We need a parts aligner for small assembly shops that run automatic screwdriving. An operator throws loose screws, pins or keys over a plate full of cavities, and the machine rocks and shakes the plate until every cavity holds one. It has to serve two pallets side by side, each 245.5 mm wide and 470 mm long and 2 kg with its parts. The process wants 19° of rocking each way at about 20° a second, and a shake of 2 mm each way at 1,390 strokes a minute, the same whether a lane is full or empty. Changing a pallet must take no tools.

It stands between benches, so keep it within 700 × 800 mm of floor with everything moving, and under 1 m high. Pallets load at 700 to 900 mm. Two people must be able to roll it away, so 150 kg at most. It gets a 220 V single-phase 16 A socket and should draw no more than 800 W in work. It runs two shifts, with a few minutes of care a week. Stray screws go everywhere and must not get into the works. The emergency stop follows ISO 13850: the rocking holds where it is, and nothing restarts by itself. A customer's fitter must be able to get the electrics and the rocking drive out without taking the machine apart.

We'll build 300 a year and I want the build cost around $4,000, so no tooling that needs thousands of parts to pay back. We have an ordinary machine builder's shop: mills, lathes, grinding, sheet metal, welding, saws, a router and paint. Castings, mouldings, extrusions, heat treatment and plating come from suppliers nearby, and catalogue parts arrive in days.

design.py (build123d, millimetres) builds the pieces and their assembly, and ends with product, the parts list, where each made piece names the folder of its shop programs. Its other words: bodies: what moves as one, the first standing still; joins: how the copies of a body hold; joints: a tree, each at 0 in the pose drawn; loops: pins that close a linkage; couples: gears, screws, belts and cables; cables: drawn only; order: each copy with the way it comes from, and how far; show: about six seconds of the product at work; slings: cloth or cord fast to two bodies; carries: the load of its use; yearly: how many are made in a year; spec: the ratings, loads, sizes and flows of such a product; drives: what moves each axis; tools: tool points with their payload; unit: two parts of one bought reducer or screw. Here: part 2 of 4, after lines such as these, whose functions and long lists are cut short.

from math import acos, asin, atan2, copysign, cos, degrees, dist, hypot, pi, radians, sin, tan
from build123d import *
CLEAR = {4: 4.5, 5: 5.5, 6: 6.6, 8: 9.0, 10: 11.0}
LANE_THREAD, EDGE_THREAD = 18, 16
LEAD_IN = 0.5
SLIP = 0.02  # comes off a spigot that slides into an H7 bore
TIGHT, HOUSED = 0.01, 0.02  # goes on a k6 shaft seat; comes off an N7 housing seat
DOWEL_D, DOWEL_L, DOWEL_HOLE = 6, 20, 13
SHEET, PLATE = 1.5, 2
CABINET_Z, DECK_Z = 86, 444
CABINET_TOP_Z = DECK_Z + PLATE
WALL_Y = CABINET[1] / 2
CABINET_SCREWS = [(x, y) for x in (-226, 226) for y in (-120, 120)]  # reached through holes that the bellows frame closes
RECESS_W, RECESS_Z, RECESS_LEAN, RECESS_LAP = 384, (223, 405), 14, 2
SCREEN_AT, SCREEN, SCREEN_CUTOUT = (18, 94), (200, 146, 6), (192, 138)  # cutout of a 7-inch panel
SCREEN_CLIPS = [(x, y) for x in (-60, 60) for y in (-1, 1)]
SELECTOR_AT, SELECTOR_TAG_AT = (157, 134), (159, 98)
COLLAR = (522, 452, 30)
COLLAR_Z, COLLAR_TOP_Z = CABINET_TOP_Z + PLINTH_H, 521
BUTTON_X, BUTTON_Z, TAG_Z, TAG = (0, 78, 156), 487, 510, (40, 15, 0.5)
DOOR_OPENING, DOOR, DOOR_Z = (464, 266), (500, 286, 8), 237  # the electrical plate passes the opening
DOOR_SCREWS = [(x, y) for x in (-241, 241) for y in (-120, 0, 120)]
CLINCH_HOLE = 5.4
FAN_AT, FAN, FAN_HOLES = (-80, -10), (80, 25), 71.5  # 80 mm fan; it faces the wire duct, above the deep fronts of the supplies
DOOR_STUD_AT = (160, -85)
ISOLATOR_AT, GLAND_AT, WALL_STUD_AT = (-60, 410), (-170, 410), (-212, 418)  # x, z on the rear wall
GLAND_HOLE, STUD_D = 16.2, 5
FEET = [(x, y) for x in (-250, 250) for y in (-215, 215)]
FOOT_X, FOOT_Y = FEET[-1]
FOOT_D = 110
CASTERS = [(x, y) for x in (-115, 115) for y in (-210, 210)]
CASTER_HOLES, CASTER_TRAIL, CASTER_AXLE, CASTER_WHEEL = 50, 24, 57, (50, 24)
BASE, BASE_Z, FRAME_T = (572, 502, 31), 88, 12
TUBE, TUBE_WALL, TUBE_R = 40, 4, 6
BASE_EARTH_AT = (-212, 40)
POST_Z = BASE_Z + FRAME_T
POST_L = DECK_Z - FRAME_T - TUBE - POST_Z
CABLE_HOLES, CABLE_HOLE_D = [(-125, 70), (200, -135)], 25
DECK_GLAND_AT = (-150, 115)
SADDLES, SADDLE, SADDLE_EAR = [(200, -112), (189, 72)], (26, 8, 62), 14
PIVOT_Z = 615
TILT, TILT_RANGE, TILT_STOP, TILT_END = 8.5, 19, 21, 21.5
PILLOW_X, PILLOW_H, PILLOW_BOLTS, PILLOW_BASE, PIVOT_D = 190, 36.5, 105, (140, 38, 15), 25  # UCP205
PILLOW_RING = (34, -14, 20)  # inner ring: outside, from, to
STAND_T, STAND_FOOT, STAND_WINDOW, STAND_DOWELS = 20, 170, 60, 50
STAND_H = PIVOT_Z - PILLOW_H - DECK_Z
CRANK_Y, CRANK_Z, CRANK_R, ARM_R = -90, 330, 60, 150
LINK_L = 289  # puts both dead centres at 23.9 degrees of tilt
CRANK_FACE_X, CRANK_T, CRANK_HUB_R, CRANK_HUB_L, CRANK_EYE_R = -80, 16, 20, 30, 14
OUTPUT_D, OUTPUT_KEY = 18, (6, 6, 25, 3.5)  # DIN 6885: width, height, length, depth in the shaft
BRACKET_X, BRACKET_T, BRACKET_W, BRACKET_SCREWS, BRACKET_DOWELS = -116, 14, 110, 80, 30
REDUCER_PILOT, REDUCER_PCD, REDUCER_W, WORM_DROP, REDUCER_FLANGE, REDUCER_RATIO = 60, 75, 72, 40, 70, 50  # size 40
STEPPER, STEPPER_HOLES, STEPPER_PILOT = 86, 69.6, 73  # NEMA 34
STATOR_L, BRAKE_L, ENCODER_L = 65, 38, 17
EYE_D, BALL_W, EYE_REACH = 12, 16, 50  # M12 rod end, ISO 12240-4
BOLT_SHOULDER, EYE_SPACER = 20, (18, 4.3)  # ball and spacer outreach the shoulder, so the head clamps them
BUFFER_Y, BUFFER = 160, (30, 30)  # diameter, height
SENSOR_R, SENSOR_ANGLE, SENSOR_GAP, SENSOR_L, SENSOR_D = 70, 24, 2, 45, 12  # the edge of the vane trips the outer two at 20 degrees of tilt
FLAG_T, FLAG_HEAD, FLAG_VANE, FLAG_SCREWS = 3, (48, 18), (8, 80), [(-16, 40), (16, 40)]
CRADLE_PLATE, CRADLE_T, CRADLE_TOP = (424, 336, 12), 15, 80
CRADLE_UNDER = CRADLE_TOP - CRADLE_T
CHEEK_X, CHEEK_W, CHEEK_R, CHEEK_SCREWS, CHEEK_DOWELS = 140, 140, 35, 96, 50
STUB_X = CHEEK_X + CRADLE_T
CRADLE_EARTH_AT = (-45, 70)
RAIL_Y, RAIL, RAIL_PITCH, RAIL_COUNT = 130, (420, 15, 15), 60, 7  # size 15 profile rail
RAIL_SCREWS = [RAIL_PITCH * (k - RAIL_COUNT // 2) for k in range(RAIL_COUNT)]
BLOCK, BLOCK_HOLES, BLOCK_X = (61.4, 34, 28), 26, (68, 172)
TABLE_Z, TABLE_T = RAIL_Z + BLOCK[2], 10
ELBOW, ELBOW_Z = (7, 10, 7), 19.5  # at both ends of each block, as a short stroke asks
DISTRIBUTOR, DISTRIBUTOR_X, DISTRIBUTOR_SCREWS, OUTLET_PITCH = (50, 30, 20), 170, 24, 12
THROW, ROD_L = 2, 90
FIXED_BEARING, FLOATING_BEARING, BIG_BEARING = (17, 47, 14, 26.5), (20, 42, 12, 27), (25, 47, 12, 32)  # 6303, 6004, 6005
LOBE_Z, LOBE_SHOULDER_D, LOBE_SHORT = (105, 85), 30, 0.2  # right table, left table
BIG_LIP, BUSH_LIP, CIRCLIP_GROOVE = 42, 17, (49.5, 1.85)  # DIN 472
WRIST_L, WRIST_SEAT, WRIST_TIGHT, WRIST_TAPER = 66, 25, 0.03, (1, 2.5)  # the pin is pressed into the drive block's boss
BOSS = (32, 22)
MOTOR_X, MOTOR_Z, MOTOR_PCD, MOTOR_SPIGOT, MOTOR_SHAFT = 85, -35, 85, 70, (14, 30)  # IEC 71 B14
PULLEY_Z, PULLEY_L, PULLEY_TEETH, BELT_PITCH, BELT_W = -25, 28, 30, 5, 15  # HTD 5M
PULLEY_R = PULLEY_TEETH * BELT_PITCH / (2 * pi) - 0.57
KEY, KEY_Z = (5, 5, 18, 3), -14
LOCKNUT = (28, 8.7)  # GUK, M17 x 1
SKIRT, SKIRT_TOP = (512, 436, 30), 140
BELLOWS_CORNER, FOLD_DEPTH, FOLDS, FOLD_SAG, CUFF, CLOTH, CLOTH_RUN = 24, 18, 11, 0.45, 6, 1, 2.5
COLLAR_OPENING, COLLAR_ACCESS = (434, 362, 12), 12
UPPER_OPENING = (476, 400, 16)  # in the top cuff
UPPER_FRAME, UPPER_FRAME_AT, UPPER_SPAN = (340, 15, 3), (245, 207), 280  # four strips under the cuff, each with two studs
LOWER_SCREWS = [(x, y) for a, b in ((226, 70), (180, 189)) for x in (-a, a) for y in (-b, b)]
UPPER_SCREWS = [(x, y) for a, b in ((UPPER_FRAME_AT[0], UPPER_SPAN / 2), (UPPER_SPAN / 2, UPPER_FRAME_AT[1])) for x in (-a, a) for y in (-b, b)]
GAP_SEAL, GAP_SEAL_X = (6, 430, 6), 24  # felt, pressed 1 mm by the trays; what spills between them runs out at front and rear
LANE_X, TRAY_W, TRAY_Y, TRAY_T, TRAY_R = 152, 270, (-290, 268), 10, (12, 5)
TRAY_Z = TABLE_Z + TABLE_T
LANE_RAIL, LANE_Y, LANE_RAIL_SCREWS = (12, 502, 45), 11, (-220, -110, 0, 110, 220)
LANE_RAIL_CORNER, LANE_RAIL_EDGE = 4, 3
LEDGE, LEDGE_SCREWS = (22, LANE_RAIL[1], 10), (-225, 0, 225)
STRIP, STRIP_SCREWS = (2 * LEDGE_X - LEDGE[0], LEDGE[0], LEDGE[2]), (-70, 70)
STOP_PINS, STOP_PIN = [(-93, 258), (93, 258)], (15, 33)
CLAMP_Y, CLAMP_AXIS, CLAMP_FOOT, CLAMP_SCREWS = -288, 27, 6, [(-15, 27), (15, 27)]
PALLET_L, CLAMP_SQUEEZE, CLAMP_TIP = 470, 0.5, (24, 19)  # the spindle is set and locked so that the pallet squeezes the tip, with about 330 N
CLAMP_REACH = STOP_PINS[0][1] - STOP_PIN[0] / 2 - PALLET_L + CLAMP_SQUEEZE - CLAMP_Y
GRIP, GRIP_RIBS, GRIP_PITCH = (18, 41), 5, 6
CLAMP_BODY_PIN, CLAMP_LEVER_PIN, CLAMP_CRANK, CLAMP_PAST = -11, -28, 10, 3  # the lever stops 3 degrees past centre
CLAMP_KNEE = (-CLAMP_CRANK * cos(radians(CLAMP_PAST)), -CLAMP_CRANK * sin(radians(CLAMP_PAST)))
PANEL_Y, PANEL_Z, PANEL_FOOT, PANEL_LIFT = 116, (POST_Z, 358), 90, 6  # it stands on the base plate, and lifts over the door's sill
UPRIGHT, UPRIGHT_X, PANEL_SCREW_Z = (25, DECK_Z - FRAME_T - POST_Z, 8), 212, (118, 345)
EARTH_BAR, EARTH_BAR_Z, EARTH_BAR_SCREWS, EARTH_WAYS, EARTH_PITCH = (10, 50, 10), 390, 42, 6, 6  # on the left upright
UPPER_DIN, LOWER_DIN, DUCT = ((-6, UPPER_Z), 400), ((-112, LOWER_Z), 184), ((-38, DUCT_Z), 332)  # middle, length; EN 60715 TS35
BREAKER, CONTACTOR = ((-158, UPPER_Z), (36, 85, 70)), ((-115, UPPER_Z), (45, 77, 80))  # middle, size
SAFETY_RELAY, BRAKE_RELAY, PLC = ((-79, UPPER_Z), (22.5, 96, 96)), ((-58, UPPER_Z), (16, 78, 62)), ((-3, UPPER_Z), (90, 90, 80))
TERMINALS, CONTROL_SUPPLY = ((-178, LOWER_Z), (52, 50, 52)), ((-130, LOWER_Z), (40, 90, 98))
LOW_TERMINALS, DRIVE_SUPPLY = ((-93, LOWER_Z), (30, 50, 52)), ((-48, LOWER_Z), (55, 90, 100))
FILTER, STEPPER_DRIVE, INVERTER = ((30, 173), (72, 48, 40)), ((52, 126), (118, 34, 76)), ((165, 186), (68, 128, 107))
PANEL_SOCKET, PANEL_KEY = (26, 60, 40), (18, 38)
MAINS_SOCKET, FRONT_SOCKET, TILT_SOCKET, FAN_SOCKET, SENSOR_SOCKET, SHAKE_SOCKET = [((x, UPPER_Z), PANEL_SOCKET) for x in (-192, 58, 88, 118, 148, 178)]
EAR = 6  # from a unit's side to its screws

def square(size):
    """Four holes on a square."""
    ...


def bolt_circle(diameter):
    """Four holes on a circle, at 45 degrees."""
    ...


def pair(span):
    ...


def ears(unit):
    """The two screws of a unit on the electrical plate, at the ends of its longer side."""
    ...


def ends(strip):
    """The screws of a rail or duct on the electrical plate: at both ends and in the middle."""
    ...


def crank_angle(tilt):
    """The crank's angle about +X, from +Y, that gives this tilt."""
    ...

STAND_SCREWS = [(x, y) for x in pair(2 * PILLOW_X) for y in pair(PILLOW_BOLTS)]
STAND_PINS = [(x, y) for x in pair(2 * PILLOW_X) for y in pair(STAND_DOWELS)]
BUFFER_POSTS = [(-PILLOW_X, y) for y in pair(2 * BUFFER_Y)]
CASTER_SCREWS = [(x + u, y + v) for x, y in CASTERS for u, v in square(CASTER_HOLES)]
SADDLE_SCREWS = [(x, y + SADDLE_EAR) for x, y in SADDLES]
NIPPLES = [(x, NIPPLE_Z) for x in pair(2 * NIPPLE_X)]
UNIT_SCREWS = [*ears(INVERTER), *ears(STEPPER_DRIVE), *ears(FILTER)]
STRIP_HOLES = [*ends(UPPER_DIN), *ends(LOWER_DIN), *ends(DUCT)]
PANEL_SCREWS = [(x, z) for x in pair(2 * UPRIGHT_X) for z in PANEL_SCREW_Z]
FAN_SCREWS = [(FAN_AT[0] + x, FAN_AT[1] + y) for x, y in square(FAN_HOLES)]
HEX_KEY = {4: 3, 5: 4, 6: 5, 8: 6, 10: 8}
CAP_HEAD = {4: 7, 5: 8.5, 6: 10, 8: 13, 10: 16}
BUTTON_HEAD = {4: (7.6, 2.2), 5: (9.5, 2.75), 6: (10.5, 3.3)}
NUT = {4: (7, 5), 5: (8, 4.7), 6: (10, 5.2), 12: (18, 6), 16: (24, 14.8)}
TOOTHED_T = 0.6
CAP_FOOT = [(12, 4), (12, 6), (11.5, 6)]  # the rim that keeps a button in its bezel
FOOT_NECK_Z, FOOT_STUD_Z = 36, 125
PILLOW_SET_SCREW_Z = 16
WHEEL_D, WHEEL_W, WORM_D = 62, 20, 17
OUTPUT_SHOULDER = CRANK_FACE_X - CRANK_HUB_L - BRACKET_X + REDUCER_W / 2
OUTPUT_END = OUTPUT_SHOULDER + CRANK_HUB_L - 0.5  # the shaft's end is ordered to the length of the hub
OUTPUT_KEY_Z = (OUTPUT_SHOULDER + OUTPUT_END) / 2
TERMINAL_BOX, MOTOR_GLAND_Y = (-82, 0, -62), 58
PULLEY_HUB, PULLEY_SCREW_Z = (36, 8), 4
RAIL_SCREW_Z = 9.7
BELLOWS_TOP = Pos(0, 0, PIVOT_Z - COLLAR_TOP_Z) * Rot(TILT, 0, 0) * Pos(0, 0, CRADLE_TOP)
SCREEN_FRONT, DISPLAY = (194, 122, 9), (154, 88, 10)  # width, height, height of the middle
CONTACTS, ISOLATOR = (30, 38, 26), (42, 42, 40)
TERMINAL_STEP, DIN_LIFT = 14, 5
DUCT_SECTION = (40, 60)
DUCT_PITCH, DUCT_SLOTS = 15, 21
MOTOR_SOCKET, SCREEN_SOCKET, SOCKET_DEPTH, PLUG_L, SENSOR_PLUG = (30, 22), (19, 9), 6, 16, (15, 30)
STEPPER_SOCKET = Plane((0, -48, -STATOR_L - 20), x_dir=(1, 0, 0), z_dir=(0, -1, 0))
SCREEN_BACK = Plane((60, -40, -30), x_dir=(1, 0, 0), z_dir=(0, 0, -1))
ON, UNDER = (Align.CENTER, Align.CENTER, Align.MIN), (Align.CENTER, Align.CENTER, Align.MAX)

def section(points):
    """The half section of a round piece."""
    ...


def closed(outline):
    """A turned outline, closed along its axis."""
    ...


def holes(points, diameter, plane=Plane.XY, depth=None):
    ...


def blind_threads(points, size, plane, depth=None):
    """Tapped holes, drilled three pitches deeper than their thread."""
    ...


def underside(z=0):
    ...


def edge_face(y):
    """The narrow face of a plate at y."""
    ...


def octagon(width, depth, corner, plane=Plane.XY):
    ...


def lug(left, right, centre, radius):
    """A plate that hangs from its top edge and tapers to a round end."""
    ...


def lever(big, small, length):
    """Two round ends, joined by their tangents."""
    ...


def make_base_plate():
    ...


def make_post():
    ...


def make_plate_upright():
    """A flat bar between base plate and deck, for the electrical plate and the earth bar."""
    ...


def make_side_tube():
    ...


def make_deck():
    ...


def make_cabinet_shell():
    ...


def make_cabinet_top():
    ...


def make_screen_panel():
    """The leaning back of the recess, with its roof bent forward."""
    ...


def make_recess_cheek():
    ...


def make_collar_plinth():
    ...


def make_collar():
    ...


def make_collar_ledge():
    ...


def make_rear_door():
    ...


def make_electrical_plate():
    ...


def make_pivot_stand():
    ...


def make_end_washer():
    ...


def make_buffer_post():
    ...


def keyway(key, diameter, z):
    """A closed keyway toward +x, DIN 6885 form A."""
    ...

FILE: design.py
def make_lane_rail():
    with BuildPart() as piece:
        with BuildSketch():
            RectangleRounded(*LANE_RAIL[:2], LANE_RAIL_CORNER)
        extrude(amount=LANE_RAIL[2])
        fillet(piece.edges().group_by(Axis.Z)[-1], LANE_RAIL_EDGE)
        blind_threads([(0, y) for y in LANE_RAIL_SCREWS], 4, underside(), LANE_THREAD)
    return piece.part


def make_ledge():
    with BuildPart() as piece:
        Box(*LEDGE, align=ON)
        holes([(0, y) for y in LEDGE_SCREWS], 4)
    return piece.part


def make_cross_strip():
    with BuildPart() as piece:
        Box(*STRIP, align=ON)
        holes([(x, 0) for x in STRIP_SCREWS], 4)
    return piece.part


def make_stop_pin():
    with BuildPart() as piece:
        Cylinder(STOP_PIN[0] / 2, STOP_PIN[1], align=ON)
        chamfer(piece.edges().filter_by(GeomType.CIRCLE), LEAD_IN)
        blind_threads([(0, 0)], 6, underside())
    return piece.part


# ================================================================ standard parts
def hexagon(flats, z=0):
    with BuildSketch(Plane.XY.offset(z)) as outline:
        RegularPolygon(flats / 2, 6, major_radius=False)
    return outline.sketch


def screw(size, length, head, socket):
    """head: its outline from the shank upward."""
    with BuildPart() as piece:
        revolve(section(closed([(size / 2 - 0.5, -length), (size / 2, 0.5 - length), *head])), Axis.Z)
        extrude(hexagon(socket, head[-1][1]), -0.4 * size, mode=Mode.SUBTRACT)
    return piece.part


def make_cap_screw(size, length):
    r = CAP_HEAD[size] / 2
    return screw(size, length, [(size / 2, 0), (r, 0), (r, 0.9 * size), (r - 0.1 * size, size)], HEX_KEY[size])


def make_button_screw(size, length):
    d, h = BUTTON_HEAD[size]
    return screw(size, length, [(size / 2, 0), (d / 2, 0), (d / 2, 0.15 * h), (0.4 * d, 0.65 * h), (0.25 * d, h)], HEX_KEY[size] - 0.8)


def make_flat_screw(size, length):
    return screw(size, length, [(size / 2, -0.62 * size), (1.12 * size, 0)], HEX_KEY[size] - 1)


def make_set_screw(size, length):
    return screw(size, length, [(size / 2, 0)], size / 2)


def make_shoulder_bolt():
    r = EYE_D / 2 - 0.01
    return screw(10, BOLT_SHOULDER + 16, [(5, -BOLT_SHOULDER), (r, -BOLT_SHOULDER), (r, 0), (9, 0), (9, 8), (8, 9)], 6)


def make_nut(size, flats=None, height=None):
    with BuildPart() as piece:
        extrude(hexagon(flats or NUT[size][0]), height or NUT[size][1])
        Hole(size / 2)
    return piece.part


def make_washer(bore, outside, thickness):
    with BuildPart() as piece:
        Cylinder(outside / 2, thickness, align=ON)
        Hole(bore / 2)
    return piece.part


def make_dowel(diameter=DOWEL_D, length=DOWEL_L):
    with BuildPart() as piece:
        Cylinder(diameter / 2, length, align=ON)
        chamfer(piece.edges().filter_by(GeomType.CIRCLE), diameter / 10)
    return piece.part


def make_key(key):
    """Lies along z, from its floor at x = 0."""
    with BuildPart() as piece:
        with BuildSketch(Plane.YZ):
            SlotOverall(key[2], key[0], rotation=90)
        extrude(amount=key[1])
    return piece.part


def make_clinch_nut():
    with BuildPart() as piece:
        revolve(section([(2, -0.9), (CLINCH_HOLE / 2, -0.9), (CLINCH_HOLE / 2, 0), (3.95, 0), (3.95, 2), (2, 2)]), Axis.Z)
    return piece.part


def make_stud(size, length):
    with BuildPart() as piece:
        Cylinder(size / 2, length, align=ON)
    return piece.part


def make_earth_bar():
    with BuildPart() as piece:
        Box(*EARTH_BAR, align=ON)
        holes([(0, y) for y in pair(EARTH_BAR_SCREWS)], CLEAR[4])
        with Locations(Plane.YZ), Locations((0, EARTH_BAR[2] / 2)), GridLocations(EARTH_PITCH, 0, EARTH_WAYS, 1):
            Hole(1.5)
    return piece.part


def make_earth_lug():
    with BuildPart() as piece:
        extrude(lever(5, 2.5, 10), 1)
        Hole(2.65)
        with Locations((13, 0, 2.5)):
            Cylinder(2.5, 8, rotation=(0, 90, 0))
    return piece.part


def make_toothed_washer():
    with BuildPart() as piece:
        add(make_washer(5.3, 10, TOOTHED_T))
        with PolarLocations(5, 8):
            Box(2, 1.4, 3 * TOOTHED_T, mode=Mode.SUBTRACT)
    return piece.part


def make_inner_ring(bearing):
    return make_washer(bearing[0], bearing[3], bearing[2])


def make_outer_ring(bearing):
    return make_washer(bearing[3] + 0.6, bearing[1], bearing[2])


def make_circlip():
    groove, width = CIRCLIP_GROOVE
    with BuildPart() as piece:
        add(make_washer(BIG_LIP - 1, groove, width - 0.1))
        Box(groove, groove / 5, 2 * width, align=(Align.MIN, Align.CENTER, Align.CENTER), mode=Mode.SUBTRACT)
    return piece.part


def make_locknut():
    bore, r, h = FIXED_BEARING[0] / 2, LOCKNUT[0] / 2, LOCKNUT[1]
    with BuildPart() as piece:
        revolve(section([(bore, 0), (r, 0), (r, h - 1.5), (r - 2, h), (bore, h)]), Axis.Z)
        with PolarLocations(r, 4):
            Box(4, 4, 3 * h, mode=Mode.SUBTRACT)
    return piece.part


def make_gland():
    with BuildPart() as piece:
        revolve(section(closed([(8, -8), (8, 0), (7.6, 0), (7.6, 5.5), (10.6, 5.5), (10.6, 19), (7.6, 25)])), Axis.Z)
        extrude(hexagon(19), 3.5)
        Hole(4.1)
    return piece.part


def keyed(size, plane=Plane.XY):
    """A socket's outline; two cut corners let its plug in one way only."""
    with BuildSketch(plane) as outline:
        Rectangle(*size)
        chamfer(outline.vertices().group_by(Axis.Y)[0], 3)
    return outline.sketch


def make_keyed_plug(socket):
    with BuildPart() as piece:
        Box(socket[0] + 6, socket[1] + 6, PLUG_L, align=ON)
        fillet(piece.edges().filter_by(Axis.Z), 2)
        extrude(keyed([size + 4 * TIGHT for size in socket]), -SOCKET_DEPTH)
    return piece.part


def make_grommet(wall):
    r = CABLE_HOLE_D / 2
    with BuildPart() as piece:
        revolve(section([(r - 2.5, -wall - 2), (r, -wall - 2), (r + 1, -wall), (r, -wall), (r, 0), (r + 2, 0), (r + 2, 1.5), (r - 2.5, 1.5)]), Axis.Z)
    return piece.part


def make_cable_saddle():
    """A loop that hangs from z = 0, with a screw ear toward +y."""
    width, length, height = SADDLE
    with BuildPart() as piece:
        Box(*SADDLE, align=UNDER)
        with Locations((0, 0, -3)):
            Box(width - 4, length, height - 5, align=UNDER, mode=Mode.SUBTRACT)
        Box(width, SADDLE_EAR + 6, 3, align=(Align.CENTER, Align.MIN, Align.MAX))
        holes([(0, SADDLE_EAR)], CLEAR[4])
    return piece.part


# ================================================================ bought units: feet and casters
def make_foot_disc():
    r = FOOT_D / 2
    with BuildPart() as piece:
        revolve(section(closed([(r - 3, 0), (r - 1, 2), (r - 1, 10), (r, 10), (r, 19), (r - 3, 22), (40, 25), (38, 28), (17, FOOT_NECK_Z)])), Axis.Z)
    return piece.part


def make_foot_stud():
    with BuildPart() as piece:
        extrude(hexagon(24, FOOT_NECK_Z), 16)
        with Locations((0, 0, FOOT_NECK_Z)):
            Cylinder(8, FOOT_STUD_Z - FOOT_NECK_Z, align=ON)
    return piece.part


def make_caster_fork():
    with BuildPart() as piece:
        with BuildSketch():
            RectangleRounded(CASTER_HOLES + 16, CASTER_HOLES + 16, 7)
        extrude(amount=-3)
        Cylinder(24, 16, align=UNDER)
        with BuildSketch(Plane.XZ):
            add(lug((-18, -15), (26, -15), (CASTER_TRAIL, -CASTER_AXLE), 11))
        extrude(amount=CASTER_WHEEL[1] / 2 + 4, both=True)
        with Locations((0, 0, -20)):
            Box(100, CASTER_WHEEL[1] + 2, 60, align=UNDER, mode=Mode.SUBTRACT)
        holes([(CASTER_TRAIL, -CASTER_AXLE)], 8, Plane.XZ)
        holes(square(CASTER_HOLES), CLEAR[6], depth=3)
    return piece.part


def make_caster_wheel():
    with BuildPart() as piece:
        Cylinder(CASTER_WHEEL[0] / 2, CASTER_WHEEL[1])
        fillet(piece.edges().filter_by(GeomType.CIRCLE), 4)
        Hole(4)
    return piece.part


def make_caster_axle():
    z = CASTER_WHEEL[1] / 2 + 4
    with BuildPart() as piece:
        revolve(section(closed([(4, -z - 3), (6, -z), (4, -z), (4, z), (6, z), (4, z + 3)])), Axis.Z)
    return piece.part


# ================================================================ bought units: tilt drive
def make_pillow_housing():
    length, width, foot = PILLOW_BASE
    with BuildPart() as piece:
        with Locations((0, -PILLOW_H, 0)):
            Box(length, foot, width, align=(Align.CENTER, Align.MIN, Align.CENTER))
        with BuildSketch():
            Circle(34.5)
            Polygon((-40, -PILLOW_H), (40, -PILLOW_H), (40, foot - PILLOW_H), (34, 0), (-34, 0), (-40, foot - PILLOW_H), align=None)
        extrude(amount=12, both=True)
        Hole(PILLOW_RING[0] / 2 + 0.1)
        with BuildSketch(Plane.XZ):
            with Locations(*[(x, 0) for x in pair(PILLOW_BOLTS)]):
                SlotOverall(17, 13)
        extrude(amount=PILLOW_H, mode=Mode.SUBTRACT)
    return piece.part


def make_pillow_ring():
    outside, start, end = PILLOW_RING
    with BuildPart() as piece:
        with Locations((0, 0, start)):
            add(make_washer(PIVOT_D, outside, end - start))
        holes([(0, -PILLOW_SET_SCREW_Z)], 6, edge_face(outside / 2), 6)
    return piece.part


def make_reducer_case():
    """Output along z; the worm lies along x, below it."""
    worm_end = Plane.YZ.offset(REDUCER_FLANGE)
    with BuildPart() as piece:
        with BuildSketch():
            with Locations((0, -11)):
                RectangleRounded(100, 122, 8)
        extrude(amount=REDUCER_W / 2 - 5, both=True)
        with Locations(*[(0, -11, z) for z in (-16, -8, 0, 8, 16)]):
            with Locations((0, 61), (0, -61)):
                Box(76, 8, 4, mode=Mode.SUBTRACT)
        Cylinder(44, REDUCER_W)
        with Locations((0, 0, REDUCER_W / 2)):
            Cylinder((REDUCER_PILOT - SLIP) / 2, 3, align=ON)
        with Locations(worm_end), Locations((-WORM_DROP, 0)):
            Box(STEPPER, STEPPER, 12, align=UNDER)
            Cylinder(28, 24, align=UNDER)
            Hole(STEPPER_PILOT / 2 + 0.02, 2.5)
            Hole(11.1, 38)
            Hole(6.1, 110)
            with Locations((0, 0, -43.9)):
                Cylinder(WORM_D / 2 + 0.1, 66.1, align=UNDER, mode=Mode.SUBTRACT)
        Cylinder(WHEEL_D / 2 + 0.6, WHEEL_W + 0.2, mode=Mode.SUBTRACT)
        with Locations((0, 0, 10)):
            Cylinder(12.1, REDUCER_W, mode=Mode.SUBTRACT)
        holes(bolt_circle(REDUCER_PCD), 6, Plane.XY.offset(REDUCER_W / 2), 11)
        holes([(y - WORM_DROP, z) for y, z in square(STEPPER_HOLES)], 5, worm_end, 12)
    return piece.part


def make_reducer_wheel():
    r, w = WHEEL_D / 2, WHEEL_W / 2
    with BuildPart() as piece:
        revolve(section(closed([(12, -25.9), (12, -w), (r, -w), (r, w), (12, w), (12, OUTPUT_SHOULDER), (OUTPUT_D / 2 - 0.01, OUTPUT_SHOULDER),
                                (OUTPUT_D / 2 - 0.01, OUTPUT_END)])), Axis.Z)
        holes([(0, 0)], 6, Plane.XY.offset(OUTPUT_END), 16)
        extrude(keyway(OUTPUT_KEY, OUTPUT_D, OUTPUT_KEY_Z), OUTPUT_KEY[1], mode=Mode.SUBTRACT)
    return piece.part


def keyed_bore(length):
    """The bore for a 14 mm motor shaft and its key, from z = 0 upward."""
    Cylinder(MOTOR_SHAFT[0] / 2, length, align=ON, mode=Mode.SUBTRACT)
    Box(MOTOR_SHAFT[0] / 2 + 2.3, KEY[0], length, align=(Align.MIN, Align.CENTER, Align.MIN), mode=Mode.SUBTRACT)


def make_reducer_worm():
    """From the motor's face along z."""
    with BuildPart() as piece:
        revolve(section(closed([(11, 0), (11, 37.9), (6, 37.9), (6, 44), (WORM_D / 2, 44), (WORM_D / 2, 109.9)])), Axis.Z)
        keyed_bore(33)
        Cylinder(12, 3, align=ON, mode=Mode.SUBTRACT)
    return piece.part


def make_stepper_case():
    """Face at z = 0; then stator, brake and encoder."""
    with BuildPart() as piece:
        with BuildSketch():
            RectangleRounded(STEPPER, STEPPER, 5)
        extrude(amount=-10)
        extrude(octagon(STEPPER, STEPPER, 24), -STATOR_L)
        Cylinder(39, STATOR_L + BRAKE_L, align=UNDER)
        Cylinder(30, STATOR_L + BRAKE_L + ENCODER_L, align=UNDER)
        with Locations(STEPPER_SOCKET):
            Box(44, 32, 24, align=UNDER)
        extrude(keyed(MOTOR_SOCKET, STEPPER_SOCKET), -SOCKET_DEPTH, mode=Mode.SUBTRACT)
        Cylinder(STEPPER_PILOT / 2, 2, align=ON)
        holes([(0, 0)], MOTOR_SHAFT[0] + 0.2, depth=STATOR_L + 30)
        with Locations((0, 0, -13.9)):
            Cylinder(24.1, STATOR_L - 23.8, align=UNDER, mode=Mode.SUBTRACT)
        holes(square(STEPPER_HOLES), CLEAR[5], depth=10)
    return piece.part


def rotor(core, start, end, tail):
    """A motor's rotor, with its keyed 14 mm shaft above z = 0."""
    r = MOTOR_SHAFT[0] / 2
    with BuildPart() as piece:
        revolve(section(closed([(r, tail), (r, start), (core, start), (core, end), (r, end), (r, MOTOR_SHAFT[1])])), Axis.Z)
        extrude(keyway(KEY, MOTOR_SHAFT[0], KEY_Z - MOTOR_Z - 1), KEY[1], mode=Mode.SUBTRACT)
    return piece.part


def make_stepper_rotor():
    return rotor(24, 10 - STATOR_L, -14, -STATOR_L - 29)


def make_rod_end():
    """The eye lies about z, the shank along x."""
    with BuildPart() as piece:
        Cylinder(16, 12)
        with Locations(Plane.YZ):
            with Locations((0, 0, 12)):
                Cone(6, 8.75, 10, align=ON)
            with Locations((0, 0, 22)):
                Cylinder(8.75, EYE_REACH - 22, align=ON)
        extrude(Plane.YZ * hexagon(19, EYE_REACH), -7)
        holes([(0, 0)], EYE_D, Plane.YZ.offset(EYE_REACH), 22)
        Sphere(11.15, mode=Mode.SUBTRACT)
    return piece.part


def make_rod_end_ball():
    with BuildPart() as piece:
        Sphere(11.1)
        Box(30, 30, BALL_W, mode=Mode.INTERSECT)
        Hole(EYE_D / 2)
    return piece.part


def make_buffer():
    r, h = BUFFER[0] / 2, BUFFER[1]
    with BuildPart() as piece:
        Cylinder(r, h - r, align=ON)
        with Locations((0, 0, h - r)):
            Sphere(r, arc_size1=0, align=ON)
        Cylinder(4, 14, align=UNDER)
    return piece.part


def make_sensor():
    with BuildPart() as piece:
        Cylinder(SENSOR_D / 2, SENSOR_L - 5, align=ON)
        Cylinder(4, SENSOR_L, align=ON)
    return piece.part


def make_sensor_plug():
    """Its nut screws on the barrel; z = 0 is the end of the sensor."""
    r, length = SENSOR_PLUG[0] / 2, SENSOR_PLUG[1]
    with BuildPart() as piece:
        revolve(section(closed([(4, 0), (4, -5), (SENSOR_D / 2, -5), (SENSOR_D / 2, -12), (r, -12), (r, 2), (r - 1, 2), (r - 3, length - 12)])), Axis.Z)
    return piece.part


# ================================================================ bought units: shake drive
def make_shake_motor():
    """Face at z = 0, terminal box toward -x."""
    with BuildPart() as piece:
        revolve(section(closed([(MOTOR_SPIGOT / 2, 2.5), (MOTOR_SPIGOT / 2, 0), (52.5, 0), (52.5, -12), (60, -20), (60, -150),
                                (69.5, -150), (69.5, -200), (56, -215)])), Axis.Z)
        with Locations((0, 0, -86)), PolarLocations(63, 20):
            Box(12, 3, 128)
        with Locations(TERMINAL_BOX):
            Box(56, 80, 80)
            Cylinder(10, MOTOR_GLAND_Y, rotation=(-90, 0, 0), align=ON)
        holes([(0, 0)], MOTOR_SHAFT[0] + 0.2, depth=170)
        with Locations((0, 0, -85)):
            Cylinder(33.1, 80.2, mode=Mode.SUBTRACT)
        holes(bolt_circle(MOTOR_PCD), 6, depth=12)
    return piece.part


def make_shake_rotor():
    return rotor(33, -125, -45, -169)


def make_pulley():
    with BuildPart() as piece:
        with BuildSketch(Plane.XY.offset(PULLEY_HUB[1])):
            Circle(PULLEY_R)
            with PolarLocations(PULLEY_R - 0.5, PULLEY_TEETH):
                Circle(1.6, mode=Mode.SUBTRACT)
        extrude(amount=PULLEY_L - PULLEY_HUB[1])
        with Locations((0, 0, PULLEY_HUB[1]), (0, 0, PULLEY_L - 1.5)):
            Cylinder(27, 1.5, align=ON)
        Cylinder(PULLEY_HUB[0] / 2, PULLEY_HUB[1], align=ON)
        keyed_bore(PULLEY_L)
        holes([(0, PULLEY_SCREW_Z)], 5, Plane.XZ.offset(PULLEY_HUB[0] / 2), 13)
    return piece.part


def make_belt():
    with BuildPart() as piece:
        with BuildSketch():
            SlotCenterToCenter(MOTOR_X, 2 * PULLEY_R + 3.4)
            SlotCenterToCenter(MOTOR_X, 2 * PULLEY_R, mode=Mode.SUBTRACT)
            with GridLocations(BELT_PITCH, 2 * PULLEY_R - 0.4, 12, 2):
                Circle(1.5)
        extrude(amount=BELT_W / 2, both=True)
    return piece.part


def rail_section(play):
    with BuildSketch(Plane.YZ) as profile:
        Rectangle(RAIL[1] + 2 * play, RAIL[2] + play, align=(Align.CENTER, Align.MIN))
        with Locations(*[(y, 9) for y in pair(RAIL[1] + 1)]):
            Circle(2.5 - play, mode=Mode.SUBTRACT)
    return profile.sketch


def make_guide_rail():
    with BuildPart() as piece:
        extrude(rail_section(0), RAIL[0] / 2, both=True)
        with Locations(*[(x, 0, RAIL[2]) for x in RAIL_SCREWS]):
            CounterBoreHole(CLEAR[4] / 2, 3.75, RAIL[2] - RAIL_SCREW_Z)
    return piece.part


def make_guide_block():
    length, width, height = BLOCK
    with BuildPart() as piece:
        with Locations((0, 0, 4.3)):
            Box(39.4, width, height - 4.3, align=ON)
            Box(length, width - 1, height - 8.3, align=ON)
        extrude(rail_section(0.03), length, both=True, mode=Mode.SUBTRACT)
        holes(square(BLOCK_HOLES), 4, Plane.XY.offset(height), 6)
        for end in (1, -1):
            holes([(0, ELBOW_Z)], 4, Plane((end * length / 2, 0, 0), x_dir=(0, end, 0), z_dir=(end, 0, 0)), 5)
    return piece.part


def make_grease_elbow():
    """Its M4 spigot points to -x; the tube pushes in from the side."""
    with BuildPart() as piece:
        Box(*ELBOW)
        with Locations(Plane.YZ.offset(-ELBOW[0] / 2)):
            Cylinder(2, 4, align=UNDER)
    return piece.part


def make_grease_distributor():
    with BuildPart() as piece:
        Box(*DISTRIBUTOR, align=ON)
        holes([(x, 0) for x in pair(DISTRIBUTOR_SCREWS)], CLEAR[5])
    return piece.part


def make_grease_nipple():
    """DIN 71412 head; its shank passes the wall and takes the hose."""
    with BuildPart() as piece:
        revolve(section(closed([(3, -10), (3, 4), (2.4, 6), (3.2, 8), (2.2, 10.5)])), Axis.Z)
        extrude(hexagon(10), 4)
    return piece.part


# ================================================================ bought units: bellows, seals and toggle clamp
def make_bellows():
    steps, top = 2 * FOLDS - 1, (BELLOWS_TOP * Pos(0, 0, -CUFF)).position
    shares = [(1 - FOLD_SAG) * k / steps + FOLD_SAG * (k / steps) ** 2 for k in range(steps + 1)]
    levels = [Plane(Pos(top * share) * Rot(TILT * share, 0, 0)) for share in shares] + [Plane(BELLOWS_TOP)]
    insets = [FOLD_DEPTH * (1 - k % 2) for k in range(steps + 1)] + [0]

    def pleat(inset, level):
        return octagon(SKIRT[0] - 2 * inset, SKIRT[1] - 2 * inset, BELLOWS_CORNER - 0.58 * inset, level)

    with BuildPart() as piece:
        loft([pleat(inset, level) for inset, level in zip(insets, levels)], ruled=True)
        inside = [levels[0].offset(CLOTH), *levels[1:-1], levels[-1].offset(-CLOTH)]
        loft([pleat(inset + CLOTH_RUN, level) for inset, level in zip(insets, inside)], ruled=True, mode=Mode.SUBTRACT)
        with BuildSketch():
            RectangleRounded(*COLLAR_OPENING)
        extrude(amount=2 * CLOTH, both=True, mode=Mode.SUBTRACT)
        extrude(octagon(*UPPER_OPENING, levels[-1]), 2 * CLOTH, both=True, mode=Mode.SUBTRACT)
        holes(LOWER_SCREWS, CLEAR[4], depth=2 * CLOTH)
        holes(UPPER_SCREWS, CLEAR[4], levels[-1], 2 * CLOTH)
    return piece.part


def make_gap_seal():
    with BuildPart() as piece:
        Box(*GAP_SEAL, align=ON)
    return piece.part


def along_plunger(y):
    """A plane across the plunger, facing the lane."""
    return Plane((0, y, 0), x_dir=(1, 0, 0), z_dir=(0, 1, 0))


def make_clamp_body():
    """Its origin lies on the plunger's axis, in the front of the angle bracket."""
    with BuildPart() as piece:
        with BuildSketch(along_plunger(0)):
            with Locations((0, CLAMP_AXIS - 21)):
                Rectangle(44, 42)
        extrude(amount=5)
        chamfer(piece.edges().filter_by(Axis.Y).group_by(Axis.Z)[-1], 5)
        with Locations((0, 19, -CLAMP_AXIS)):
            Box(44, 38, CLAMP_FOOT, align=ON)
        extrude(along_plunger(5) * hexagon(24), 7)
        extrude(along_plunger(0) * hexagon(24), -5)
        with Locations(along_plunger(0)):
            Cylinder(8, 15, align=ON)
            Box(15.6, 13, 15, align=UNDER)
        with Locations((0, CLAMP_BODY_PIN, 0)):
            Cylinder(2.5, 23, rotation=(0, 90, 0))
        holes([(0, 0)], 10.1, Plane.XZ)
        holes(CLAMP_SCREWS, CLEAR[5])
    return piece.part


def make_clamp_plunger():
    with BuildPart() as piece:
        with Locations(along_plunger(CLAMP_LEVER_PIN - 6)):
            Cylinder(5, 70, align=ON)
        with Locations(along_plunger(CLAMP_REACH - CLAMP_TIP[1] + 10)):
            Cylinder(3, 30, align=UNDER)  # the spindle, with its locknut
        extrude(along_plunger(36) * hexagon(10), 5)
        holes([(CLAMP_LEVER_PIN, 0)], 5.1, Plane.YZ)
    return piece.part


def make_clamp_tip():
    with BuildPart() as piece:
        with Locations(along_plunger(CLAMP_REACH - CLAMP_TIP[1])):
            Cylinder(CLAMP_TIP[0] / 2, CLAMP_TIP[1], align=ON)
            fillet(piece.edges().filter_by(GeomType.CIRCLE), 3)
            Hole(3, 10)
    return piece.part


def make_clamp_lever():
    """A fork about the plunger's pin, with a stub on each cheek for the link."""
    with BuildPart() as piece:
        with BuildSketch(Plane.YZ):
            add(lever(7, 5, CLAMP_CRANK), rotation=180 + CLAMP_PAST)
            add(lever(7, 6, 18), rotation=-90)
        extrude(amount=7.7, both=True)
        with Locations((0, 0, -13)):
            Box(10.4, 40, 30, align=ON, mode=Mode.SUBTRACT)
        with Locations((0, 0, -18)):
            Box(4, 10, 40, align=UNDER)
        Cylinder(2.5, 15.4, rotation=(0, 90, 0))
        with Locations(*[(x, *CLAMP_KNEE) for x in pair(19)]):
            Cylinder(2.5, 4, rotation=(0, 90, 0))
    return piece.part


def make_clamp_grip():
    with BuildPart() as piece:
        with Locations((0, 0, -24)):
            Cylinder(GRIP[0] / 2, GRIP[1], align=UNDER)
            fillet(piece.edges().filter_by(GeomType.CIRCLE), 6)
            Box(4, 10, 34, align=UNDER, mode=Mode.SUBTRACT)
            with Locations(*[(0, 0, GRIP_PITCH * (k - (GRIP_RIBS - 1) / 2) - GRIP[1] / 2) for k in range(GRIP_RIBS)]):
                Torus(GRIP[0] / 2 + 0.5, 1.5, mode=Mode.SUBTRACT)
    return piece.part


def make_clamp_link():
    """Two arched straps; their bridge lands on the plunger just past centre."""
    body, knee = (CLAMP_BODY_PIN, 0), (CLAMP_LEVER_PIN + CLAMP_KNEE[0], CLAMP_KNEE[1])
    with BuildPart() as piece:
        with BuildSketch(Plane.YZ):
            with BuildLine(mode=Mode.PRIVATE) as arch:
                SagittaArc(knee, body, 7)
            SlotArc(arch.wire(), 9)
        extrude(amount=10.5, both=True)
        Box(16, 100, 40, mode=Mode.SUBTRACT)
        with Locations((0, -19.3, 5)):
            Box(18, 3, 4, align=ON)
        holes([body, knee], 5.1, Plane.YZ)
    return piece.part

# ================================================================ bought units: controls
def make_screen_case():
    """The panel's face lies at z = 0."""
    with BuildPart() as piece:
        with BuildSketch():
            RectangleRounded(*SCREEN[:2], 5)
        extrude(amount=SCREEN[2])
        chamfer(piece.edges().group_by(Axis.Z)[-1], 1.5)
        with BuildSketch():
            RectangleRounded(SCREEN_CUTOUT[0] - 1, SCREEN_CUTOUT[1] - 1, 3)
        extrude(amount=-30)
        with Locations((0, SCREEN_FRONT[2], SCREEN[2])):
            Box(*SCREEN_FRONT[:2], 1, align=UNDER, mode=Mode.SUBTRACT)
        with Locations(*[(x, y * (SCREEN_CUTOUT[1] - 1) / 2, -12) for x, y in SCREEN_CLIPS]):
            Box(12, 8, 4, mode=Mode.SUBTRACT)
        extrude(keyed(SCREEN_SOCKET, SCREEN_BACK), -SOCKET_DEPTH, mode=Mode.SUBTRACT)
    return piece.part


def make_screen_front():
    with BuildPart() as piece:
        with Locations((0, SCREEN_FRONT[2], SCREEN[2])):
            Box(*SCREEN_FRONT[:2], 1, align=UNDER)
        with Locations((0, DISPLAY[2], SCREEN[2])):
            Box(*DISPLAY[:2], 1, align=UNDER, mode=Mode.SUBTRACT)
    return piece.part


def make_display():
    with BuildPart() as piece:
        with Locations((0, DISPLAY[2], SCREEN[2])):
            Box(*DISPLAY[:2], 1, align=UNDER)
    return piece.part


def make_screen_clip():
    """Hooks into the case at y = 0; its screw bears on the back of the panel."""
    with BuildPart() as piece:
        with Locations((0, 2, -12)):
            Box(12, 12, 4)
        with Locations((0, 4.5, -SHEET)):
            Cylinder(2, 20, align=UNDER)
    return piece.part


def make_bezel():
    """The head of a 22 mm control, with its threaded barrel."""
    with BuildPart() as piece:
        revolve(section(closed([(11, -14), (11, 0), (14.5, 0), (14.5, 9), (13.5, 11), (11.5, 11), *CAP_FOOT[::-1]])), Axis.Z)
    return piece.part


def make_button_cap():
    with BuildPart() as piece:
        revolve(section(closed([*CAP_FOOT, (11.5, 11), (13.5, 11), (13.5, 15), (11.5, 16), (11, 14.5)])), Axis.Z)
    return piece.part


def make_mushroom():
    with BuildPart() as piece:
        revolve(section(closed([*CAP_FOOT, (11.5, 19), (20, 21), (20, 30), (16, 33), (8, 34.5)])), Axis.Z)
    return piece.part


def make_knob():
    with BuildPart() as piece:
        revolve(section(closed([*CAP_FOOT, (11.5, 14)])), Axis.Z)
        with BuildSketch(Plane.XY.offset(14)):
            SlotOverall(27, 7, rotation=45)
        extrude(amount=12)
    return piece.part


def contact_block(size):
    """Screws onto the barrel behind the panel."""
    with BuildPart() as piece:
        Cylinder(14.5, 6, align=UNDER)
        with Locations((0, 0, -6)):
            Box(*size, align=UNDER)
        Hole(11, 14)
    return piece.part


def make_contact_block():
    return contact_block(CONTACTS)


def make_isolator_block():
    return contact_block(ISOLATOR)


def make_tag():
    with BuildPart() as piece:
        Box(*TAG, align=ON)
    return piece.part


def make_fan():
    size, depth = FAN
    with BuildPart() as piece:
        with BuildSketch():
            RectangleRounded(size, size, 4)
            Circle(size / 2 - 2, mode=Mode.SUBTRACT)
        extrude(amount=depth)
        with Locations((0, 0, depth - 3)):
            Box(size, 4, 3, align=ON)
            Box(4, size, 3, align=ON)
        with Locations((0, 0, 2)):
            Cylinder(16, depth - 2, align=ON)
        with Locations((0, 0, 11)), PolarLocations(25, 7):
            Box(22, 18, 1.5, rotation=(40, 0, 0))
        holes(square(FAN_HOLES), CLEAR[4])
    return piece.part


def make_plug():
    with BuildPart() as piece:
        Box(34, 30, 22, align=ON)
        fillet(piece.edges().filter_by(Axis.X), 6)
        with Locations((-25, -7, 8), (-25, 7, 8), (-25, 0, 16)):
            Box(18, 1.5, 6)
    return piece.part


# ================================================================ bought units: switchgear
def make_din_rail(strip):
    with BuildPart() as piece:
        with BuildSketch(Plane.YZ):
            half = [(13.5, 0), (13.5, 6.5), (17.5, 6.5), (17.5, 7.5), (12.5, 7.5), (12.5, 1)]
            Polygon(*half, *[(-y, z) for y, z in half[::-1]], align=None)
        extrude(amount=strip[1] / 2, both=True)
        holes([(x - strip[0][0], 0) for x, _ in ends(strip)], CLEAR[4])
    return piece.part


def rail_foot(width):
    """The recess by which a unit snaps over the rail."""
    with Locations((0, 0, 7.5)):
        Box(width, 35.1, 1.1, align=UNDER, mode=Mode.SUBTRACT)
        Box(width, 34, 3, align=UNDER, mode=Mode.SUBTRACT)


def make_din_unit(unit):
    """A housing with a terminal step above and below."""
    width, height, depth = unit[1]
    with BuildPart() as piece:
        with Locations((0, 0, DIN_LIFT)):
            Box(width, height, depth - TERMINAL_STEP, align=ON)
            Box(width, height / 2, depth, align=ON)
        rail_foot(width)
        with Locations((0, 0, DIN_LIFT + depth - TERMINAL_STEP)), GridLocations(7.5, height - 12, int(width // 8), 2):
            Hole(2, 3)
    return piece.part


def make_panel_socket():
    with BuildPart() as piece:
        with Locations((0, 0, DIN_LIFT)):
            Box(*PANEL_SOCKET, align=ON)
        rail_foot(PANEL_SOCKET[0])
        extrude(keyed(PANEL_KEY, Plane.XY.offset(DIN_LIFT + PANEL_SOCKET[2])), -SOCKET_DEPTH, mode=Mode.SUBTRACT)
    return piece.part


def make_eared_unit(unit):
    """A finned housing on a bar with a screw ear at each end."""
    width, height, depth = unit[1]
    with BuildPart() as piece:
        with Locations((0, 0, depth)):
            Box(width, height, depth - 3, align=UNDER)
        Box(max(width, height) + 4 * EAR, 16, 4, rotation=(0, 0, 90 * (height > width)), align=ON)
        with Locations((0, 0, depth)), GridLocations(8, 0, int(width // 10), 1):
            Box(3, height / 2, 4, mode=Mode.SUBTRACT)
        holes(ears(((0, 0), unit[1])), CLEAR[4])
    return piece.part


def make_duct():
    width, depth = DUCT_SECTION
    with BuildPart() as piece:
        Box(DUCT[1], width, depth, align=ON)
        with Locations((0, 0, 2)):
            Box(DUCT[1], width - 3, depth, align=ON, mode=Mode.SUBTRACT)
        with Locations((0, 0, 10)), GridLocations(DUCT_PITCH, 0, DUCT_SLOTS, 1):
            Box(10, width, depth, align=ON, mode=Mode.SUBTRACT)
        holes([(x - DUCT[0][0], 0) for x, _ in ends(DUCT)], CLEAR[4])
    return piece.part


# ================================================================ places
FLOOR = Rot(0, 0, -90)  # sizes run along the machine's own axes, x to its right and y to its rear; it stands with its screen toward -x
PIVOT = FLOOR * Pos(0, 0, PIVOT_Z)
CRADLE = PIVOT * Rot(TILT, 0, 0)
DOWN, TO_RIGHT, TO_LEFT = Rot(180, 0, 0), Rot(0, 90, 0), Rot(0, -90, 0)
TO_FRONT, TO_REAR = Rot(90, 0, 0), Rot(0, 0, 180) * Rot(90, 0, 0)
SIDE_ON, HALF_TURN = Plane.YZ.location, Rot(0, 0, 180)

RECESS = FLOOR * Pos(0, SHEET - WALL_Y, RECESS_Z[0] - RECESS_LAP) * Rot(90 - RECESS_LEAN, 0, 0)
SCREEN_PLACE = RECESS * Pos(*SCREEN_AT)
SCREEN_PLUG = SCREEN_PLACE * SCREEN_BACK.location
COLLAR_FACE = FLOOR * Pos(0, -COLLAR[1] / 2, 0) * TO_FRONT
CONTROLS = [*[COLLAR_FACE * Pos(x, BUTTON_Z) for x in BUTTON_X], RECESS * Pos(*SELECTOR_AT)]
TAGS = [*[COLLAR_FACE * Pos(x, TAG_Z) for x in BUTTON_X], RECESS * Pos(*SELECTOR_TAG_AT)]
REAR_WALL = FLOOR * Pos(0, WALL_Y, 0) * TO_REAR
ISOLATOR_PLACE, GLAND_PLACE, WALL_STUD = [REAR_WALL * Pos(-x, z) for x, z in (ISOLATOR_AT, GLAND_AT, WALL_STUD_AT)]
DOOR_PLACE = REAR_WALL * Pos(0, DOOR_Z)
STUDS = [WALL_STUD * DOWN, DOOR_PLACE * Pos(*DOOR_STUD_AT, SHEET) * DOWN]
EARTH_SCREWS = [FLOOR * Pos(*BASE_EARTH_AT, POST_Z) * Rot(0, 0, 90), CRADLE * Pos(*CRADLE_EARTH_AT, CRADLE_UNDER) * DOWN * HALF_TURN]
EARTH_LUGS = [*EARTH_SCREWS, STUDS[0] * Pos(0, 0, SHEET) * Rot(0, 0, 90), STUDS[1] * Pos(0, 0, SHEET) * Rot(0, 0, -90)]
PANEL = FLOOR * Pos(0, PANEL_Y, 0) * TO_REAR
EARTH_BAR_PLACE = PANEL * Pos(UPRIGHT_X, EARTH_BAR_Z, -PLATE)
POWER_SOCKETS = [PANEL * Pos(*unit[0]) for unit in (MAINS_SOCKET, SHAKE_SOCKET)]
SIGNAL_SOCKETS = [PANEL * Pos(*unit[0]) for unit in (FRONT_SOCKET, TILT_SOCKET, FAN_SOCKET, SENSOR_SOCKET)]
PLUG_AT = (-60, 310)

CRANK_ANGLE = crank_angle(TILT)
REDUCER = FLOOR * Pos(BRACKET_X - REDUCER_W / 2, CRANK_Y, CRANK_Z) * SIDE_ON
STEPPER_FACE = FLOOR * Pos(BRACKET_X - REDUCER_W / 2, CRANK_Y + REDUCER_FLANGE, CRANK_Z - WORM_DROP) * TO_FRONT
STEPPER_PLUG = STEPPER_FACE * STEPPER_SOCKET.location
HANGER = FLOOR * Pos(BRACKET_X, CRANK_Y, CRANK_Z) * SIDE_ON
OUTPUT = REDUCER * Rot(0, 0, CRANK_ANGLE)
CRANK = OUTPUT * Pos(0, 0, OUTPUT_SHOULDER + CRANK_HUB_L)
EYES = [CRANK * Pos(CRANK_R, 0, 0), CRADLE * Pos(CRANK_FACE_X, -ARM_R, 0) * SIDE_ON]
BALLS = [eye * Pos(0, 0, EYE_SPACER[1] + BALL_W / 2) for eye in EYES]
LINK_WAY = (BALLS[1].position - BALLS[0].position).normalized()
LINK = Plane((BALLS[0].position + BALLS[1].position) / 2, x_dir=FLOOR.x_axis.direction, z_dir=LINK_WAY).location
ROD_ENDS = [LINK * turn * Pos(0, 0, -LINK_L / 2) * TO_LEFT for turn in (Rot(), DOWN)]
SIDES = [CRADLE, CRADLE * HALF_TURN]  # right, left
PILLOWS = [PIVOT * turn * Pos(PILLOW_X, 0, 0) * SIDE_ON for turn in (Rot(), HALF_TURN)]
PILLOW_RINGS = [side * Pos(PILLOW_X, 0, 0) * SIDE_ON for side in SIDES]
STUBS = [side * Pos(STUB_X, 0, 0) * SIDE_ON for side in SIDES]
FLAG_PLACE = CRADLE * Pos(-CHEEK_X, 0, 0) * SIDE_ON
SENSOR_FACE_X = FLAG_T + SENSOR_GAP - CHEEK_X
SENSORS = [PIVOT * Rot(a, 0, 0) * Pos(0, 0, -SENSOR_R) for a in (-SENSOR_ANGLE, 0, SENSOR_ANGLE)]

SHAFT = CRADLE * Rot(0, 0, 90)
ROD_LEAN = degrees(asin(THROW / ROD_L))
RODS = [side * Pos(0, THROW, z) * Rot(0, 0, -ROD_LEAN) for side, z in zip(SIDES, LOBE_Z)]
SHAFT_ENDS = [CRANK, RODS[0] * Pos(0, 0, BIG_BEARING[2])]
TABLE_SHIFT = ROD_L * (cos(radians(ROD_LEAN)) - 1)
TABLES = [side * Pos(TABLE_SHIFT, 0, TABLE_Z) for side in SIDES]
TRAYS = [CRADLE * Pos(s * (LANE_X + TABLE_SHIFT), 0, TRAY_Z) for s in (1, -1)]
TRAY_FIXINGS = [table * Pos(0, 0, TABLE_T) for table in TABLES]
DRIVE_BLOCKS = [table * Pos(ROD_L, 0, TABLE_T + TRAY_T) for table in TABLES]
WRISTS = [block * Pos(0, 0, WRIST_SEAT - TRAY_T - BOSS[1] - WRIST_L) for block in DRIVE_BLOCKS]
CLAMPS = [tray * Pos(0, CLAMP_Y, TRAY_T + CLAMP_AXIS) for tray in TRAYS]
LEVERS = [clamp * Pos(0, CLAMP_LEVER_PIN, 0) for clamp in CLAMPS]
MOTOR = CRADLE * Pos(MOTOR_X, 0, MOTOR_Z)
PULLEYS = [SHAFT * Pos(0, 0, PULLEY_Z), CRADLE * Pos(MOTOR_X, 0, PULLEY_Z)]
SHAFT_KEY = Pos(MOTOR_SHAFT[0] / 2 - KEY[3], 0, 0)
BEDS = [side * Pos(0, RAIL_Y, CRADLE_TOP) for side in SIDES]
NIPPLE_PLACES = [CRADLE * Pos(x, SKIRT[1] / 2, z) * TO_REAR for x, z in NIPPLES[::-1]]
UPPER_FRAMES = [CRADLE * Rot(0, 0, 90 * k) * Pos(0, UPPER_FRAME_AT[1 - k % 2], CRADLE_TOP - CLOTH - UPPER_FRAME[2]) for k in range(4)]  # rear, left, front, right


def at(frames, points, z, piece, turn=Rot()):
    """Copies of a piece at these points and this height, in each frame."""
    return [frame * Pos(*point, z) * turn * piece for frame in frames for point in points]


def on(frames, piece, offset=Pos()):
    return [frame * offset * piece for frame in frames]


if __name__ == "__main__":
    floor = [FLOOR]
    dowel, tag, bezel, button_cap, knob = make_dowel(), make_tag(), make_bezel(), make_button_cap(), make_knob()
    cap = {size: make_cap_screw(*size) for size in [(4, 10), (4, 16), (4, 20), (4, 35), (5, 10), (5, 12), (5, 16), (5, 20), (5, 30), (6, 12), (6, 16),
                                                    (6, 20), (6, 30), (8, 20), (8, 25), (10, 30), (10, 35)]}
    button = {size: make_button_screw(*size) for size in [(4, 6), (4, 8), (5, 10), (6, 12)]}
    flat = {size: make_flat_screw(*size) for size in [(4, 16), (4, 18), (4, 25), (5, 20), (6, 20)]}
    shaft_key, end_washer, clinch_nut = make_key(KEY), make_end_washer(), make_clinch_nut()
    panel_socket, panel_plug = make_panel_socket(), make_keyed_plug(PANEL_KEY)
    casters = [FLOOR * Pos(x, y, BASE_Z) for x, y in CASTERS]
    axle = Pos(CASTER_TRAIL, 0, -CASTER_AXLE) * TO_FRONT
    assembly = Compound(children=[
        FLOOR * Pos(0, 0, BASE_Z) * make_base_plate(),  # Base plate-1
        *at(floor, FEET, POST_Z, make_post()),  # Post
        *at(floor, [(x, 0) for x in pair(2 * FOOT_X)], POST_Z + POST_L + TUBE / 2, make_side_tube(), TO_FRONT),  # Side tube
        FLOOR * Pos(0, 0, DECK_Z - FRAME_T) * make_deck(),  # Deck-1
        *at([PANEL], [(x, POST_Z) for x in pair(2 * UPRIGHT_X)], -PLATE - UPRIGHT[2], make_plate_upright()),  # Plate upright
        EARTH_BAR_PLACE * make_earth_bar(),  # Earth bar-1
        *at([EARTH_BAR_PLACE], [(0, y) for y in pair(EARTH_BAR_SCREWS)], EARTH_BAR[2], cap[4, 16]),  # Earth bar screw
        *at(floor, FEET, 0, make_foot_disc()),  # Foot disc
        *at(floor, FEET, 0, make_foot_stud()),  # Foot stud
        *at(floor, FEET, BASE_Z, make_washer(17, 30, 3), DOWN),  # Foot washer
        *at(floor, FEET, BASE_Z - 3, make_nut(16), DOWN),  # Foot nut
        *on(casters, make_caster_fork()),  # Caster fork
        *on(casters, make_caster_wheel(), axle),  # Caster wheel
        *on(casters, make_caster_axle(), axle),  # Caster axle
        *at(floor, CASTER_SCREWS, BASE_Z - 3, button[6, 12], DOWN),  # Caster screw
        *at(floor, CABLE_HOLES, DECK_Z, make_grommet(FRAME_T)),  # Deck grommet
        *at(floor, SADDLES, DECK_Z - FRAME_T, make_cable_saddle()),  # Cable saddle
        *at(floor, SADDLE_SCREWS, DECK_Z - FRAME_T - 3, cap[4, 10], DOWN),  # Saddle screw

        FLOOR * make_cabinet_shell(),  # Cabinet shell-1
        FLOOR * Pos(0, 0, DECK_Z) * make_cabinet_top(),  # Cabinet top-1
        RECESS * make_screen_panel(),  # Screen panel-1
        *at(floor, [(x, SHEET - WALL_Y) for x in (RECESS_W / 2, -RECESS_W / 2 - SHEET)], RECESS_Z[0] - RECESS_LAP, make_recess_cheek(), SIDE_ON),  # Recess cheek
        FLOOR * make_collar_plinth(),  # Collar plinth-1
        FLOOR * make_collar(),  # Collar-1
        FLOOR * Pos(0, 0, COLLAR_TOP_Z - PLATE) * make_collar_ledge(),  # Collar ledge-1
        *at(floor, CABINET_SCREWS, CABINET_TOP_Z, cap[6, 12]),  # Cabinet screw
        *at([DOOR_PLACE], DOOR_SCREWS, -SHEET, clinch_nut, DOWN),  # Door nut
        *at(floor, LOWER_SCREWS, COLLAR_TOP_Z - PLATE, clinch_nut, DOWN),  # Collar nut
        DOOR_PLACE * make_rear_door(),  # Rear door-1
        *at([DOOR_PLACE], DOOR_SCREWS, SHEET, button[4, 8]),  # Door screw
        DOOR_PLACE * Pos(*FAN_AT) * DOWN * make_fan(),  # Fan-1
        *at([DOOR_PLACE], FAN_SCREWS, SHEET, cap[4, 35]),  # Fan screw
        *at([DOOR_PLACE], FAN_SCREWS, -FAN[1], make_nut(4), DOWN),  # Fan nut
        *on(STUDS, make_stud(STUD_D, 12)),  # Earth stud
        *on(EARTH_LUGS, make_earth_lug()),  # Earth lug
        *on(EARTH_LUGS, make_toothed_washer(), Pos(0, 0, 1)),  # Toothed washer
        *on(STUDS, make_nut(5), Pos(0, 0, SHEET + 1 + TOOTHED_T)),  # Earth nut
        *on(EARTH_SCREWS, cap[5, 10], Pos(0, 0, 1 + TOOTHED_T)),  # Earth screw

        SCREEN_PLACE * make_screen_case(),  # Screen case-1
        SCREEN_PLACE * make_screen_front(),  # Screen front-1
        SCREEN_PLACE * make_display(),  # Display-1
        *[SCREEN_PLACE * Pos(x, y * (SCREEN_CUTOUT[1] - 1) / 2) * Rot(0, 0, 90 - 90 * y) * clip for clip in [make_screen_clip()] for x, y in SCREEN_CLIPS],  # Screen clip
        SCREEN_PLUG * make_keyed_plug(SCREEN_SOCKET),  # Screen plug-1
        CONTROLS[0] * bezel,  # Start bezel-1
        CONTROLS[0] * button_cap,  # Start cap-1
        CONTROLS[1] * bezel,  # Reset bezel-1
        CONTROLS[1] * button_cap,  # Reset cap-1
        CONTROLS[2] * bezel,  # Stop bezel-1
        CONTROLS[2] * make_mushroom(),  # Stop mushroom-1
        CONTROLS[3] * bezel,  # Selector bezel-1
        CONTROLS[3] * knob,  # Selector knob-1
        *on(CONTROLS, make_contact_block(), Pos(0, 0, -SHEET)),  # Contact block
        *on([TAGS[0], TAGS[3]], tag),  # Green tag
        TAGS[1] * tag,  # Yellow tag-1
        TAGS[2] * tag,  # Red tag-1
        ISOLATOR_PLACE * bezel,  # Isolator bezel-1
        ISOLATOR_PLACE * knob,  # Isolator knob-1
        ISOLATOR_PLACE * Pos(0, 0, -SHEET) * make_isolator_block(),  # Isolator block-1
        *on([GLAND_PLACE, FLOOR * Pos(*DECK_GLAND_AT, DECK_Z)], make_gland()),  # Gland
        GLAND_PLACE * Pos(0, 0, -SHEET) * DOWN * make_nut(16, 22, 5),  # Gland nut-1
        FLOOR * Pos(*PLUG_AT) * HALF_TURN * make_plug(),  # Mains plug-1

        PANEL * make_electrical_plate(),  # Electrical plate-1
        *at([PANEL], UNIT_SCREWS + STRIP_HOLES, -PLATE, clinch_nut, DOWN),  # Plate nut
        *at([PANEL], PANEL_SCREWS, 0, button[5, 10]),  # Plate screw
        PANEL * Pos(*UPPER_DIN[0]) * make_din_rail(UPPER_DIN),  # Long DIN rail-1
        PANEL * Pos(*LOWER_DIN[0]) * make_din_rail(LOWER_DIN),  # Short DIN rail-1
        PANEL * Pos(*DUCT[0]) * make_duct(),  # Wire duct-1
        *at([PANEL], ends(UPPER_DIN) + ends(LOWER_DIN), 1, button[4, 6]),  # DIN rail screw
        *at([PANEL], ends(DUCT), 2, button[4, 6]),  # Duct screw
        PANEL * Pos(*BREAKER[0]) * make_din_unit(BREAKER),  # Breaker-1
        PANEL * Pos(*CONTACTOR[0]) * make_din_unit(CONTACTOR),  # Contactor-1
        PANEL * Pos(*SAFETY_RELAY[0]) * make_din_unit(SAFETY_RELAY),  # Safety relay-1
        PANEL * Pos(*BRAKE_RELAY[0]) * make_din_unit(BRAKE_RELAY),  # Brake relay-1
        PANEL * Pos(*PLC[0]) * make_din_unit(PLC),  # PLC-1
        *on(POWER_SOCKETS, panel_socket),  # Power socket
        *on(POWER_SOCKETS, panel_plug, Pos(0, 0, DIN_LIFT + PANEL_SOCKET[2])),  # Power plug
        *on(SIGNAL_SOCKETS, panel_socket),  # Signal socket
        *on(SIGNAL_SOCKETS, panel_plug, Pos(0, 0, DIN_LIFT + PANEL_SOCKET[2])),  # Signal plug
        PANEL * Pos(*TERMINALS[0]) * make_din_unit(TERMINALS),  # Terminal strip-1
        PANEL * Pos(*CONTROL_SUPPLY[0]) * make_din_unit(CONTROL_SUPPLY),  # Control supply-1
        PANEL * Pos(*LOW_TERMINALS[0]) * make_din_unit(LOW_TERMINALS),  # Control terminals-1
        PANEL * Pos(*DRIVE_SUPPLY[0]) * make_din_unit(DRIVE_SUPPLY),  # Drive supply-1
        PANEL * Pos(*INVERTER[0]) * make_eared_unit(INVERTER),  # Inverter-1
        PANEL * Pos(*STEPPER_DRIVE[0]) * make_eared_unit(STEPPER_DRIVE),  # Stepper drive-1
        PANEL * Pos(*FILTER[0]) * make_eared_unit(FILTER),  # Mains filter-1
        *at([PANEL], UNIT_SCREWS, 4, button[4, 8]),  # Unit screw

        *at(floor, [(x - STAND_T / 2, 0) for x in pair(2 * PILLOW_X)], DECK_Z, make_pivot_stand(), SIDE_ON),  # Pivot stand
        *at(floor, STAND_SCREWS, DECK_Z - FRAME_T, cap[10, 30], DOWN),  # Stand screw
        *at(floor, STAND_PINS, DECK_Z - DOWEL_L / 2, dowel),  # Stand dowel
        *on(PILLOWS, make_pillow_housing()),  # Pillow housing
        *at(floor, STAND_SCREWS, DECK_Z + STAND_H + PILLOW_BASE[2], make_washer(10.5, 20, 2)),  # Pillow washer
        *at(floor, STAND_SCREWS, DECK_Z + STAND_H + PILLOW_BASE[2] + 2, cap[10, 35]),  # Pillow bolt
        *at(floor, BUFFER_POSTS, DECK_Z, make_buffer_post()),  # Buffer post
        *at(floor, BUFFER_POSTS, DECK_Z - FRAME_T, cap[8, 25], DOWN),  # Buffer screw
